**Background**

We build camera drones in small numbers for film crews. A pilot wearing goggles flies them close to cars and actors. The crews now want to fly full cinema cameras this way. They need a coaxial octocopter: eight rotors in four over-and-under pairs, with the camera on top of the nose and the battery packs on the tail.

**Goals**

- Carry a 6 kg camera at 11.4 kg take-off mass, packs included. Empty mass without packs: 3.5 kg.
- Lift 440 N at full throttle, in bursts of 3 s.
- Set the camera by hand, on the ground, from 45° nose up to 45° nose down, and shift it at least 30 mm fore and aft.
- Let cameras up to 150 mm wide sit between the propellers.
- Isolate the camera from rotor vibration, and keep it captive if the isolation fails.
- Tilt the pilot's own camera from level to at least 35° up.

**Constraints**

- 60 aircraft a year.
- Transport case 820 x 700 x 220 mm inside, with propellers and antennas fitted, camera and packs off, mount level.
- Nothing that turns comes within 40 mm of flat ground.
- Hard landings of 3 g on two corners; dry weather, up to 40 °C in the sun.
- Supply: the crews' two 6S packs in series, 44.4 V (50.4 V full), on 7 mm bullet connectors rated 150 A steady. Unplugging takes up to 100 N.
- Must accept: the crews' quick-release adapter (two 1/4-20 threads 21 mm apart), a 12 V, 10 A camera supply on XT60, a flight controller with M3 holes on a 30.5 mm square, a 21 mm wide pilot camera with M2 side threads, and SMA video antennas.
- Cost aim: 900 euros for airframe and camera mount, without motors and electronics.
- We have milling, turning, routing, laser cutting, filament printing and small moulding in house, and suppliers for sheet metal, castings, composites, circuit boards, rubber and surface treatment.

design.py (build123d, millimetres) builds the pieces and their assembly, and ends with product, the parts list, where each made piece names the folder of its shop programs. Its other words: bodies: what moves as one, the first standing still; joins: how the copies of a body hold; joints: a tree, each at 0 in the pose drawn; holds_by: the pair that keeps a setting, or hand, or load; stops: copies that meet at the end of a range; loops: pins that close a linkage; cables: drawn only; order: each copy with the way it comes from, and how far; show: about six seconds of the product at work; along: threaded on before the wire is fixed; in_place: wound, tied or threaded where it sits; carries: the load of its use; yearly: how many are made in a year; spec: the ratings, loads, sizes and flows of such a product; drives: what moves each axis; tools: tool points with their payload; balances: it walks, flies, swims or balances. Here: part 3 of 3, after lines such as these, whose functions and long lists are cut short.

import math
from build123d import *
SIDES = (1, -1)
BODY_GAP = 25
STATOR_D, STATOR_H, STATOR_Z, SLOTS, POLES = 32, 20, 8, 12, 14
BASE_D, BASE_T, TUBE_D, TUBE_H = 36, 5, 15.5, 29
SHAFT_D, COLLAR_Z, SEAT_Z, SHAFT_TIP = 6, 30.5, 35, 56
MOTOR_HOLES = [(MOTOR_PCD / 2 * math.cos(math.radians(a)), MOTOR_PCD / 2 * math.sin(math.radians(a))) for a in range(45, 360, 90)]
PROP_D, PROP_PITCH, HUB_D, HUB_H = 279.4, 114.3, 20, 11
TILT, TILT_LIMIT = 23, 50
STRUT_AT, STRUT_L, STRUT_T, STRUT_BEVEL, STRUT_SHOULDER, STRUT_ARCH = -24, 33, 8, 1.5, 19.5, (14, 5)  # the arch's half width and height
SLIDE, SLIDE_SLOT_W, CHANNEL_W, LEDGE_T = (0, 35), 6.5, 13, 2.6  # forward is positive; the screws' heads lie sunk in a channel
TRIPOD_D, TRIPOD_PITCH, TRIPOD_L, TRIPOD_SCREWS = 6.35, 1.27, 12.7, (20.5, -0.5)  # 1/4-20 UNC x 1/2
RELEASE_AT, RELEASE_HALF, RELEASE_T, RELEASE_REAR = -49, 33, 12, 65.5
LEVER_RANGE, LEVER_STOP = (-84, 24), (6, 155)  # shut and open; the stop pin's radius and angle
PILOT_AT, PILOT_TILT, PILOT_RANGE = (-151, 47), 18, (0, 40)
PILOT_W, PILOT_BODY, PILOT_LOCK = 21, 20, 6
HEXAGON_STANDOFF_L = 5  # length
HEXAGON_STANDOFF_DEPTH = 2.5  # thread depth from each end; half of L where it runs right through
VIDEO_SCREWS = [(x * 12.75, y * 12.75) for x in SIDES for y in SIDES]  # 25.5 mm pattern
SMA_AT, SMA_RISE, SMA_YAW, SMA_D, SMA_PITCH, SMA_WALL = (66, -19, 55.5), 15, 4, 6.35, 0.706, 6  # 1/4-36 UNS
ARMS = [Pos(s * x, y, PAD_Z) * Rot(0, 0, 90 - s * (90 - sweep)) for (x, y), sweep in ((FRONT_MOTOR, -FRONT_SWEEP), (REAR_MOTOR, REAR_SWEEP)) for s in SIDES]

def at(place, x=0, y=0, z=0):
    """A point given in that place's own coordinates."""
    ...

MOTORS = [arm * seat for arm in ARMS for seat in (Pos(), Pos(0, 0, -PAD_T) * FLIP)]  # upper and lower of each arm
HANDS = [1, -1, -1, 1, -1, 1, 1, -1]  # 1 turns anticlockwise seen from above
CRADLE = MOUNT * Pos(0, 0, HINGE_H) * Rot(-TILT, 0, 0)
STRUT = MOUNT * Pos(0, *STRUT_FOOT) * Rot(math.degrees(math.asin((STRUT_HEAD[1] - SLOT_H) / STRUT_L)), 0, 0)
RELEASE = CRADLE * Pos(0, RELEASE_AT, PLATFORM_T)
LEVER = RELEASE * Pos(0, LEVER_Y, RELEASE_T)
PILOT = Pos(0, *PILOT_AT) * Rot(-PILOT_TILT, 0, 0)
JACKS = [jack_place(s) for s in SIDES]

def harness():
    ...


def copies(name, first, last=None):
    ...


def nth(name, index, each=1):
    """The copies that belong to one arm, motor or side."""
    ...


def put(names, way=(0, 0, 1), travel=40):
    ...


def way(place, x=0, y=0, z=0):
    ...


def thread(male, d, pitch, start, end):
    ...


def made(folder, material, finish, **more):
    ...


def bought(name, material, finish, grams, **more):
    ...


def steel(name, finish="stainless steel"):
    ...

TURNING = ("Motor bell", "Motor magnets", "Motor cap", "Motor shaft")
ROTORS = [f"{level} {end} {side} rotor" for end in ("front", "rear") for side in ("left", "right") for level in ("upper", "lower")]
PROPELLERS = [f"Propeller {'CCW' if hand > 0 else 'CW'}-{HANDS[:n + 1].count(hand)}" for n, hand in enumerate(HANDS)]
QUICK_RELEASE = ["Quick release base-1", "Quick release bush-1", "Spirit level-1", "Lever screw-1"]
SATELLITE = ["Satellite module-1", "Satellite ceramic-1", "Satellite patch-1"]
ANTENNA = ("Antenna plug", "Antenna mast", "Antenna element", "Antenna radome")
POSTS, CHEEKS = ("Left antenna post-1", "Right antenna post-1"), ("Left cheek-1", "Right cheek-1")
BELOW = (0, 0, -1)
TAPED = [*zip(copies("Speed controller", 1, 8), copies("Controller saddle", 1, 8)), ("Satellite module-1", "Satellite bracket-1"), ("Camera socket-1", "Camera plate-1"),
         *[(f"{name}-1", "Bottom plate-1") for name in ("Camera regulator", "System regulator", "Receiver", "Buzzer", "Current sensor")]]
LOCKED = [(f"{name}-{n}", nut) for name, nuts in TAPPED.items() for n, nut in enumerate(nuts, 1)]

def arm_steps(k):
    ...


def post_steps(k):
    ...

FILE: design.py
def mount_steps():
    up, down = way(CRADLE, z=1), way(CRADLE, z=-1)
    head = [{"put": ["Tilt platform-1"]}, put(QUICK_RELEASE + ["Release lever-1"], up), put(copies("Slide washer", 1, 2), down), put(copies("Slide screw", 1, 2), down),
            put(["Tilt strut-1"], down)]
    for k, s in enumerate(SIDES):
        head += [put(names, (s, 0, 0)) for names in (nth("Strut pin", k), [CHEEKS[k]], nth("Hinge pin", k), nth("Tilt clamp washer", k), nth("Tilt clamp screw", k))]
    return [{"put": ["Camera plate-1"]}, put(["Camera socket-1"] + copies("Camera contact", 1, 2)), {"put": ["Socket tie-1"], "in_place": "tied"},
            put(["Tilt bridge-1"]), put(copies("Bridge screw", 1, 2), BELOW), {"group": "tilt head", "steps": head}, put(["@tilt head"]),
            put(copies("Cheek screw", 1, 2), BELOW), put(copies("Cheek bolt", 1, 2), travel=24), put(copies("Cheek nut", 1, 2), BELOW)]


def lid_steps():
    return [{"put": ["Top plate-1"]}, put(copies("Damper sleeve", 1, 6)), put(copies("Sleeve screw", 1, 6), BELOW), put(["Battery pad-1", "Front pad-1"])]


def connector_steps():
    """The connectors hang on their leads until the lid is on."""
    steps = [put(["Connector saddle-1"], BELOW)] + [put([f"{pole} shell-{n}", f"{pole} contact-{n}"], BELOW) for pole in ("Minus", "Plus") for n in (1, 2)]
    return steps + [put(copies("Connector clamp", 1, 2), BELOW), put(copies("Connector bolt", 1, 2)), put(copies("Connector nut", 1, 2), BELOW)]


CARBON = ("phenolic laminate", "#2b2c2f plastic")
ALLOY = ("aluminium 7075-T6", "black anodised")
PRINT, WARM_PRINT = ("PETG", "#1d1d20 plastic"), ("ASA", "#1d1d20 plastic")  # ASA bears the heat of controllers, board and connectors
MOTOR = "brushless outrunner motor 3220, 490 KV, 12S, 60 A, shaft M6"
ESC = "brushless speed controller 12S 120 A"
RELEASE_UNIT = "cam-lever quick release adapter with spirit level"
GPS_UNIT = "satellite receiver module with compass, 5 V"
CAMERA_UNIT = "digital FPV camera, 21 mm"
ANTENNA_UNIT = "5.8 GHz video antenna, long stem, SMA"
SOCKET_UNIT = "XT60 socket with spike filter, 30 A"
PLUG_UNIT = "XT60 plug, female, 30 A"
PIN = ("hardened steel, 60 HRC", "ground steel")
TIE = ("pa66", "black plastic")
PACK_VOLTS, FULL_VOLTS, BOARD_AMPS = 44.4, 50.4, 500
PAIR_THRUST, PAYLOAD_KG, TAKE_OFF_KG = 110, 6, 11.4  # newtons from a coaxial pair at peak torque and 17,400 rpm; an estimate
RATED_NM, PEAK_NM, NO_LOAD_RPM = 0.78, 1.17, 21800  # 0.0195 N m/A at 40 A and 60 A; 490 rpm/V at 44.4 V


def spin(turns):
    return {name: hand * 360 * turns for name, hand in zip(ROTORS, HANDS)}


product = {
    "name": "Akira X8 coaxial cinema drone",
    "yearly": 60,
    "pieces": {
        "Bottom plate": made("bottom_plate", *CARBON),
        "Top plate": made("top_plate", *CARBON),
        "Camera plate": made("camera_plate", *CARBON),
        "Motor plate": made("motor_plate", *ALLOY),
        "Damper washer": made("damper_washer", *CARBON),
        "Damper sleeve": made("damper_sleeve", "aluminium 6061-T6", "aluminium"),
        "Arm": made("arm", *ALLOY),
        "Tip mount": made("tip_mount", *ALLOY),
        "Left cheek": made("left_cheek", *ALLOY),
        "Right cheek": made("right_cheek", *ALLOY),
        "Tilt bridge": made("tilt_bridge", *ALLOY),
        "Tilt strut": made("tilt_strut", *ALLOY),
        "Tilt platform": made("tilt_platform", *ALLOY),
        "Foot": made("foot", "TPU", "#1d1d20 plastic"),
        "Board tray": made("board_tray", *WARM_PRINT),
        "Controller saddle": made("controller_saddle", *WARM_PRINT),
        "Controller cover": made("controller_cover", *WARM_PRINT),
        "Camera cage": made("camera_cage", *PRINT),
        "Left antenna post": made("left_antenna_post", *PRINT),
        "Right antenna post": made("right_antenna_post", *PRINT),
        "Satellite bracket": made("satellite_bracket", *PRINT),
        "Connector saddle": made("connector_saddle", *WARM_PRINT),
        "Connector clamp": made("connector_clamp", *WARM_PRINT),
        "Battery pad": made("battery_pad", "rubber EPDM", "black rubber"),
        "Front pad": made("front_pad", "rubber EPDM", "black rubber"),
        "Distribution board": made("distribution_board", "FR4", "black"),
        "Motor base": bought(MOTOR, "aluminium 7075", "black anodised", 13, threads=[thread(False, 3, 0.5, (x, y, 0), (x, y, BASE_T)) for x, y in MOTOR_HOLES]),
        "Motor stator": bought(MOTOR, "silicon steel", "#3c4a3f paint", 38),
        "Motor winding": bought(MOTOR, "copper", "copper", 25),
        "Motor bearing": bought(MOTOR, "bearing steel", "steel", 2.5),
        "Motor bell": bought(MOTOR, "aluminium and steel", "black anodised", 24),
        "Motor magnets": bought(MOTOR, "neodymium", "nickel", 20),
        "Motor cap": bought(MOTOR, "aluminium 7075", "#c0201e paint", 6),
        "Motor shaft": bought(MOTOR, "hardened steel", "steel", 11, threads=[thread(True, SHAFT_D, 1, (0, 0, SEAT_Z + HUB_H - 2), (0, 0, SHAFT_TIP))]),
        "Propeller CCW": bought("three-blade propeller 11 x 4.5, anticlockwise", "PA6-GF30", "#232427 plastic", 24),
        "Propeller CW": bought("three-blade propeller 11 x 4.5, clockwise", "PA6-GF30", "#232427 plastic", 24),
        "Propeller nut": bought("flanged propeller lock nut M6", "steel", "blackened steel", 3.5, threads=[thread(False, SHAFT_D, 1, (0, 0, 0), (0, 0, 6))]),
        "Speed controller": bought(ESC, "aluminium", "black anodised", 14),
        "Speed controller board": bought(ESC, "FR4", "tin", 10),
        "Capacitor": bought("electrolytic capacitor 470 uF 63 V, 12.5 x 25", "aluminium", "#3d4c63 plastic", 5),
        "Flight controller": bought("flight controller 30.5 mm with gyro and barometer, 8 outputs, 9 V 2 W", "FR4", "#1c2a22 plastic", 10),
        "Video unit": bought("digital video transmitter 9 V 9 W", "aluminium", "grey anodised", 40,
                             threads=[thread(False, 2, 0.4, (x, y, 0), (x, y, 5)) for x, y in VIDEO_SCREWS]),
        "Camera regulator": bought("step-down regulator module 12S to 12 V 10 A", "FR4", "black plastic", 25),
        "System regulator": bought("step-down regulator module 12S to 9 V 3 A", "FR4", "black plastic", 5),
        "Receiver": bought("two-antenna radio control receiver 5 V", "FR4", "black plastic", 3),
        "Buzzer": bought("finder buzzer module 5 V", "FR4", "black plastic", 5),
        "Current sensor": bought("Hall current sensor module 500 A, 5 V, 13 mm window", "pa66", "#27408b plastic", 10),
        "Satellite module": bought(GPS_UNIT, "FR4", "#23264a plastic", 4),
        "Satellite ceramic": bought(GPS_UNIT, "ceramic", "#c98a5a plastic", 11),
        "Satellite patch": bought(GPS_UNIT, "silver", "#eeeae2 paint", 0.3),
        "Pilot camera": bought(CAMERA_UNIT, "aluminium", "aluminium", 7,
                               threads=[thread(False, 2, 0.4, (s * PILOT_W / 2, y, 0), (s * (PILOT_W / 2 - 4), y, 0)) for s in SIDES for y in (0, PILOT_LOCK)]),
        "Pilot lens": bought(CAMERA_UNIT, "glass", "black plastic", 4),
        "Antenna jack": bought("SMA bulkhead jack with pigtail", "brass", "gold", 3, threads=[thread(True, SMA_D, SMA_PITCH, (0, 0, -1), (0, 0, 15))]),
        "Jack nut": bought("SMA jack nut 1/4-36", "brass", "gold", 0.4, threads=[thread(False, SMA_D, SMA_PITCH, (0, 0, 0), (0, 0, 2))]),
        "Antenna plug": bought(ANTENNA_UNIT, "brass", "gold", 3, threads=[thread(False, SMA_D, SMA_PITCH, (0, 0, 10.5), (0, 0, 15))]),
        "Antenna mast": bought(ANTENNA_UNIT, "coaxial cable", "black plastic", 7),
        "Antenna element": bought(ANTENNA_UNIT, "FR4", "#3a3c40 plastic", 1.5),
        "Antenna radome": bought(ANTENNA_UNIT, "PC", "clear", 1.5),
        "Receiver dipole": bought("T dipole antenna for the control link", "PVC", "black plastic", 3.5),
        "Minus shell": bought("AS150 bullet connector 7 mm, male, 150 A", "pa66", "black plastic", 3),
        "Minus contact": bought("AS150 bullet connector 7 mm, male, 150 A", "brass", "gold", 7),
        "Plus shell": bought("AS150 anti-spark bullet connector 7 mm, female, 150 A", "pa66", "#d8232a plastic", 3),
        "Plus contact": bought("AS150 anti-spark bullet connector 7 mm, female, 150 A", "brass", "gold", 8),
        "Camera socket": bought(SOCKET_UNIT, "pa66", "black plastic", 6),
        "Camera contact": bought(SOCKET_UNIT, "brass", "gold", 1.5),
        "Camera plug": bought(PLUG_UNIT, "pa66", "black plastic", 1.5),
        "Camera plug contact": bought(PLUG_UNIT, "brass", "gold", 1),
        "Quick release base": bought(RELEASE_UNIT, "aluminium", "#26272a paint", 125,
                                     threads=[thread(False, TRIPOD_D, TRIPOD_PITCH, (0, TRIPOD_SCREWS[1], 0), (0, TRIPOD_SCREWS[1], RELEASE_T))]),
        "Quick release bush": bought(RELEASE_UNIT, "stainless steel", "stainless steel", 4, threads=[thread(False, TRIPOD_D, TRIPOD_PITCH, (0, 0, 0), (0, 0, RELEASE_T - 1))]),
        "Spirit level": bought(RELEASE_UNIT, "acrylic", "#cfe87a plastic", 1),
        "Release lever": bought(RELEASE_UNIT, "aluminium", "#26272a paint", 14),
        "Lever screw": bought(RELEASE_UNIT, "stainless steel", "stainless steel", 3),
        "Lower gel": bought("silicone gel bushing 17 mm, spigot half", "silicone", "#33363b rubber", 1.7),
        "Upper gel": bought("silicone gel bushing 17 mm, ring half", "silicone", "#33363b rubber", 0.7),
        "Front strap": bought("hook-and-loop battery strap with buckle, 25 x 450", "fabric", "#1b1b20 fabric", 7),
        "Rear strap": bought("hook-and-loop battery strap with buckle, 25 x 450", "fabric", "#1b1b20 fabric", 7),
        "Strap buckle": bought("hook-and-loop battery strap with buckle, 25 x 450", "steel", "nickel", 2.5),
        "Arm tie": bought("black nylon cable tie, 2.5 wide, 100 long", *TIE, 0.3, flexible=True),
        "Controller tie": bought("cable tie 3.6 x 300, nylon, 180 N", *TIE, 1, flexible=True),
        "Socket tie": bought("black nylon cable tie, 2.5 wide, 160 long", *TIE, 0.4, flexible=True),
        "Standoff": bought("hexagon standoff M3 x 25, female-female, 5.5 across flats, aluminium", "aluminium", "black anodised", 1.4,
                           threads=[thread(False, 3, 0.5, (0, 0, 0), (0, 0, BODY_GAP))]),
        "Stack spacer": bought("hexagon standoff M3 x 5, female-female, 5.5 across flats, brass", "brass", "brass", 0.88,
                               threads=[thread(False, 3, 0.5, (0, 0, z), (0, 0, HEXAGON_STANDOFF_DEPTH)) for z in (0, HEXAGON_STANDOFF_L)]),
        "Root pin": bought("hardened dowel pin 3 m6 x 10, steel, ISO 8734", *PIN, 0.55),
        "Hinge pin": bought("hardened dowel pin 4 m6 x 16, steel, ISO 8734", *PIN, 1.58),
        "Strut pin": bought("hardened dowel pin 4 m6 x 16, steel, ISO 8734", *PIN, 1.58),
        "Slide screw": bought("button head screw 1/4-20 x 1/2", "stainless steel", "stainless steel", 4.4, threads=[thread(True, TRIPOD_D, TRIPOD_PITCH, (0, 0, 0), (0, 0, -TRIPOD_L))]),
        "Slide washer": steel("DIN137 M6"),
        "Root top screw M4": steel("ISO7380 M4x12"),
        "Root top screw M3": steel("ISO7380 M3x12"),
        "Root bottom screw M4": steel("ISO7380 M4x12"),
        "Root bottom screw M3": steel("ISO7380 M3x12"),
        "Foot washer": steel("ISO7089 M3"),
        "Foot screw M3": steel("ISO7380 M3x16"),
        "Standoff screw": steel("ISO7380 M3x10"),

        "Tip bolt": steel("ISO7380 M3x20"),
        "Tip nut": steel("ISO10511 M3"),
        "Motor screw": steel("ISO4762 M3x8"),
        "Stack bolt": steel("ISO7380 M3x25"),
        "Stack nut": steel("ISO10511 M3"),
        "Video screw": steel("ISO4762 M2x8"),
        "Bracket bolt": steel("ISO7380 M3x16"),
        "Bracket nut": steel("ISO10511 M3"),
        "Pilot washer": {"bought": "NYLON M2", "finish": "black plastic"},
        "Pilot screw": steel("ISO4762 M2x6", "blackened steel"),
        "Post insert": {"bought": "INSERT M3x4"},
        "Post screw": steel("ISO7380 M3x8"),
        "Connector bolt": steel("ISO7380 M3x25"),
        "Connector nut": steel("ISO10511 M3"),
        "Sleeve screw": steel("ISO7380 M3x10"),
        "Damper screw": steel("ISO4762 M3x8"),
        "Cheek bolt": steel("ISO7380 M4x22"),
        "Cheek nut": steel("ISO10511 M4"),
        "Cheek screw": steel("ISO7380 M4x10"),
        "Bridge screw": steel("ISO7380 M3x10"),
        "Tilt clamp screw": steel("ISO7380 M4x22 10.9", "nickel plated steel"),  # class 10.9, waxed, tightened to 3 N m
        "Tilt clamp washer": steel("ISO7089 M4"),
    },
    "bodies": {
        "frame": ["Bottom plate-1"],
        **{name: [f"{part}-{n + 1}" for part in TURNING] + [PROPELLERS[n], f"Propeller nut-{n + 1}"] for n, name in enumerate(ROTORS)},
        "cradle": ["Tilt platform-1"],
        "strut": ["Tilt strut-1"] + copies("Strut pin", 1, 2) + copies("Tilt clamp screw", 1, 2) + copies("Tilt clamp washer", 1, 2),
        "quick release": QUICK_RELEASE + copies("Slide washer", 1, 2) + copies("Slide screw", 1, 2),
        "lever": ["Release lever-1"],
        "pilot camera": ["Pilot camera-1", "Pilot lens-1"] + copies("Pilot washer", 1, 4) + copies("Pilot screw", 1, 4),
    },
    "joins": [
        *[[copy, seat, "glue"] for copy, seat in TAPED],  # double-sided foam tape
        *[[screw, nut, "glue"] for screw, nut in LOCKED],  # removable thread lock
        *[[f"Capacitor-{n}", f"Controller cover-{n}", "glue"] for n in range(1, 9)],
        *[[f"Controller tie-{(n + 1) // 2}", f"Controller cover-{n}", "tie"] for n in range(1, 9)],
        *[[f"Arm tie-{n}", f"Arm-{(n + 2) // 3}", "tie"] for n in range(1, 13)],
        *[[f"Post insert-{n + 1}", POSTS[n // 2], "press"] for n in range(4)],  # knurled, and melted in
        *[[f"Receiver dipole-{n + 1}", post, "glue"] for n, post in enumerate(POSTS)],
        *[[f"{name}-1", "Top plate-1", "glue"] for name in ("Battery pad", "Front pad")],
        *[[f"{name} strap-1", "Top plate-1", "tie"] for name in ("Front", "Rear")],  # threaded through two slots, and closed by hook and loop
        ["Socket tie-1", "Camera plate-1", "tie"],
        *[[f"Root pin-{n}", f"Arm-{(n + 1) // 2}", "press"] for n in range(1, 9)],
        *[[f"Hinge pin-{n + 1}", cheek, "press"] for n, cheek in enumerate(CHEEKS)],
        *[[f"Strut pin-{n}", "Tilt strut-1", "press"] for n in (1, 2)],
        *[[f"Camera plug contact-{n}", f"Camera contact-{n}", "press"] for n in (1, 2)],
    ],
    "joints": [
        *[{"name": name, "type": "hinge", "on": "frame", "moves": name, "at": at(motor, z=STATOR_Z + STATOR_H / 2), "axis": [0, 0, 1]} for name, motor in zip(ROTORS, MOTORS)],
        {"name": "camera tilt", "type": "hinge", "on": "frame", "moves": "cradle", "at": at(CRADLE), "axis": [-1, 0, 0], "range": [-TILT, TILT_LIMIT - TILT],
         "holds_by": ["Tilt clamp washer-1", "Left cheek-1"]},
        {"name": "strut", "type": "hinge", "on": "cradle", "moves": "strut", "at": at(STRUT, y=STRUT_L), "axis": [1, 0, 0]},
        {"name": "camera slide", "type": "slide", "on": "cradle", "moves": "quick release", "at": at(RELEASE), "axis": way(RELEASE, y=-1), "range": SLIDE,
         "holds_by": ["Slide washer-1", "Tilt platform-1"]},
        {"name": "release lever", "type": "hinge", "on": "quick release", "moves": "lever", "at": at(LEVER), "axis": way(LEVER, z=1), "range": LEVER_RANGE,
         "holds_by": ["Lever screw-1", "Release lever-1"]},
        {"name": "pilot camera tilt", "type": "hinge", "on": "frame", "moves": "pilot camera", "at": at(PILOT), "axis": [-1, 0, 0], "range": [a - PILOT_TILT for a in PILOT_RANGE],
         "holds_by": ["Pilot washer-1", "Camera cage-1"]},
    ],
    "loops": [{"between": ["frame", "strut"], "at": at(STRUT), "axis": [1, 0, 0], "type": "slot", "along": [0, 1, 0]}],
    "stops": [
        *[{"joint": "camera tilt", "at": end - TILT, "between": ["Tilt clamp screw-1", "Left cheek-1"]} for end in (0, TILT_LIMIT)],
        *[{"joint": "camera slide", "at": end, "between": [f"Slide screw-{n + 1}", "Tilt platform-1"]} for n, end in enumerate(SLIDE)],
        *[{"joint": "release lever", "at": end, "between": ["Release lever-1", "Quick release base-1"]} for end in LEVER_RANGE],
        *[{"joint": "pilot camera tilt", "at": end - PILOT_TILT, "between": ["Pilot screw-2", "Camera cage-1"]} for end in PILOT_RANGE],
    ],
    "drives": [{"joint": name, "by": [f"Motor stator-{n + 1}", f"Motor magnets-{n + 1}"], "rated": RATED_NM, "peak": PEAK_NM, "speed": 6 * NO_LOAD_RPM, "brake": False}
               for n, name in enumerate(ROTORS)],
    "tools": [{"on": "Quick release base-1", "at": at(RELEASE, z=RELEASE_T), "payload_kg": PAYLOAD_KG}],
    "balances": True,
    "carries": [{"on": ["Quick release base-1"], "newtons": round(9.81 * PAYLOAD_KG)}],
    "cables": harness(),
    "order": [
        {"put": ["Bottom plate-1"]},
        *[step for k in range(4) for step in arm_steps(k)],
        put(copies("Foot", 1, 4), BELOW), put(copies("Foot washer", 1, 8), BELOW), put(copies("Foot screw M3", 1, 8), BELOW, 50),
        put(copies("Standoff", 1, 4)), put(copies("Standoff screw", 1, 4), BELOW),
        put(copies("Stack bolt", 1, 4), BELOW), put(["Board tray-1"]), put(["Distribution board-1"]), put(copies("Stack spacer", 1, 4)),
        put(["Flight controller-1"]), put(copies("Stack nut", 1, 4)),
        put(["Video unit-1", "Camera regulator-1", "System regulator-1", "Receiver-1", "Buzzer-1", "Current sensor-1", "Satellite bracket-1"]),
        put(copies("Video screw", 1, 4) + copies("Bracket bolt", 1, 2), BELOW), put(copies("Bracket nut", 1, 2)), put(SATELLITE),
        *[step for k in range(2) for step in post_steps(k)], put(copies("Post screw", 1, 4), BELOW),
        *[put(nth("Receiver dipole", k), (s, 0, 0), 32) for k, s in enumerate(SIDES)],
        put(["Camera cage-1"]), put(["Pilot camera-1", "Pilot lens-1"], (0, -1, 0)),
        *[put(nth(name, k, 2), (s, 0, 0)) for k, s in enumerate(SIDES) for name in ("Pilot washer", "Pilot screw")],
        {"group": "lid", "steps": lid_steps()}, put(["@lid"], travel=70),
        put(copies("Root top screw M4", 1, 4) + copies("Root top screw M3", 1, 8) + copies("Standoff screw", 5, 8)), *connector_steps(),
        put(copies("Lower gel", 1, 6)), {"group": "camera mount", "steps": mount_steps()}, put(["@camera mount"]),
        put(copies("Upper gel", 1, 6)), put(copies("Damper washer", 1, 6)), put(copies("Damper screw", 1, 6)),
        {"put": ["Camera plug-1"] + copies("Camera plug contact", 1, 2), "path": [[0, 11, 0], [0, 0, 14], [0, -100, 0]]},
        *[put([f"{name}-{k + 1}" for name in ANTENNA], way(jack, z=1), 10) for k, jack in enumerate(JACKS)],
        put(copies("Strap buckle", 1, 2)), {"put": ["Front strap-1", "Rear strap-1"], "in_place": "threaded"},  # each buckle comes sewn to its strap
        put(PROPELLERS[::2]), put(copies("Propeller nut", 1, 8)[::2]), put(PROPELLERS[1::2], BELOW, 25), put(copies("Propeller nut", 1, 8)[1::2], BELOW, 15),
    ],
    "show": [
        {"move": {"release lever": -84, "pilot camera tilt": 20, "camera tilt": 25}, "seconds": 0.8},
        {"move": {"camera tilt": -TILT, "camera slide": 25}, "seconds": 1},
        {"move": {"camera tilt": 0, "pilot camera tilt": 0}, "seconds": 0.8},
        {"move": spin(1), "seconds": 1},
        {"move": spin(8), "seconds": 2.6, "steady": True},
    ],
    "spec": {"grams": 3500, "volts": PACK_VOLTS,
             "loads": [{"on": "Tip mount-1", "newtons": PAIR_THRUST, "way": [0, 0, 1], "at": at(ARMS[0])},  # the four arms are alike
                       {"on": "Quick release base-1", "newtons": round(4 * PAIR_THRUST * PAYLOAD_KG / TAKE_OFF_KG), "way": [0, 0, -1]}]},  # the camera in a full-throttle climb
}
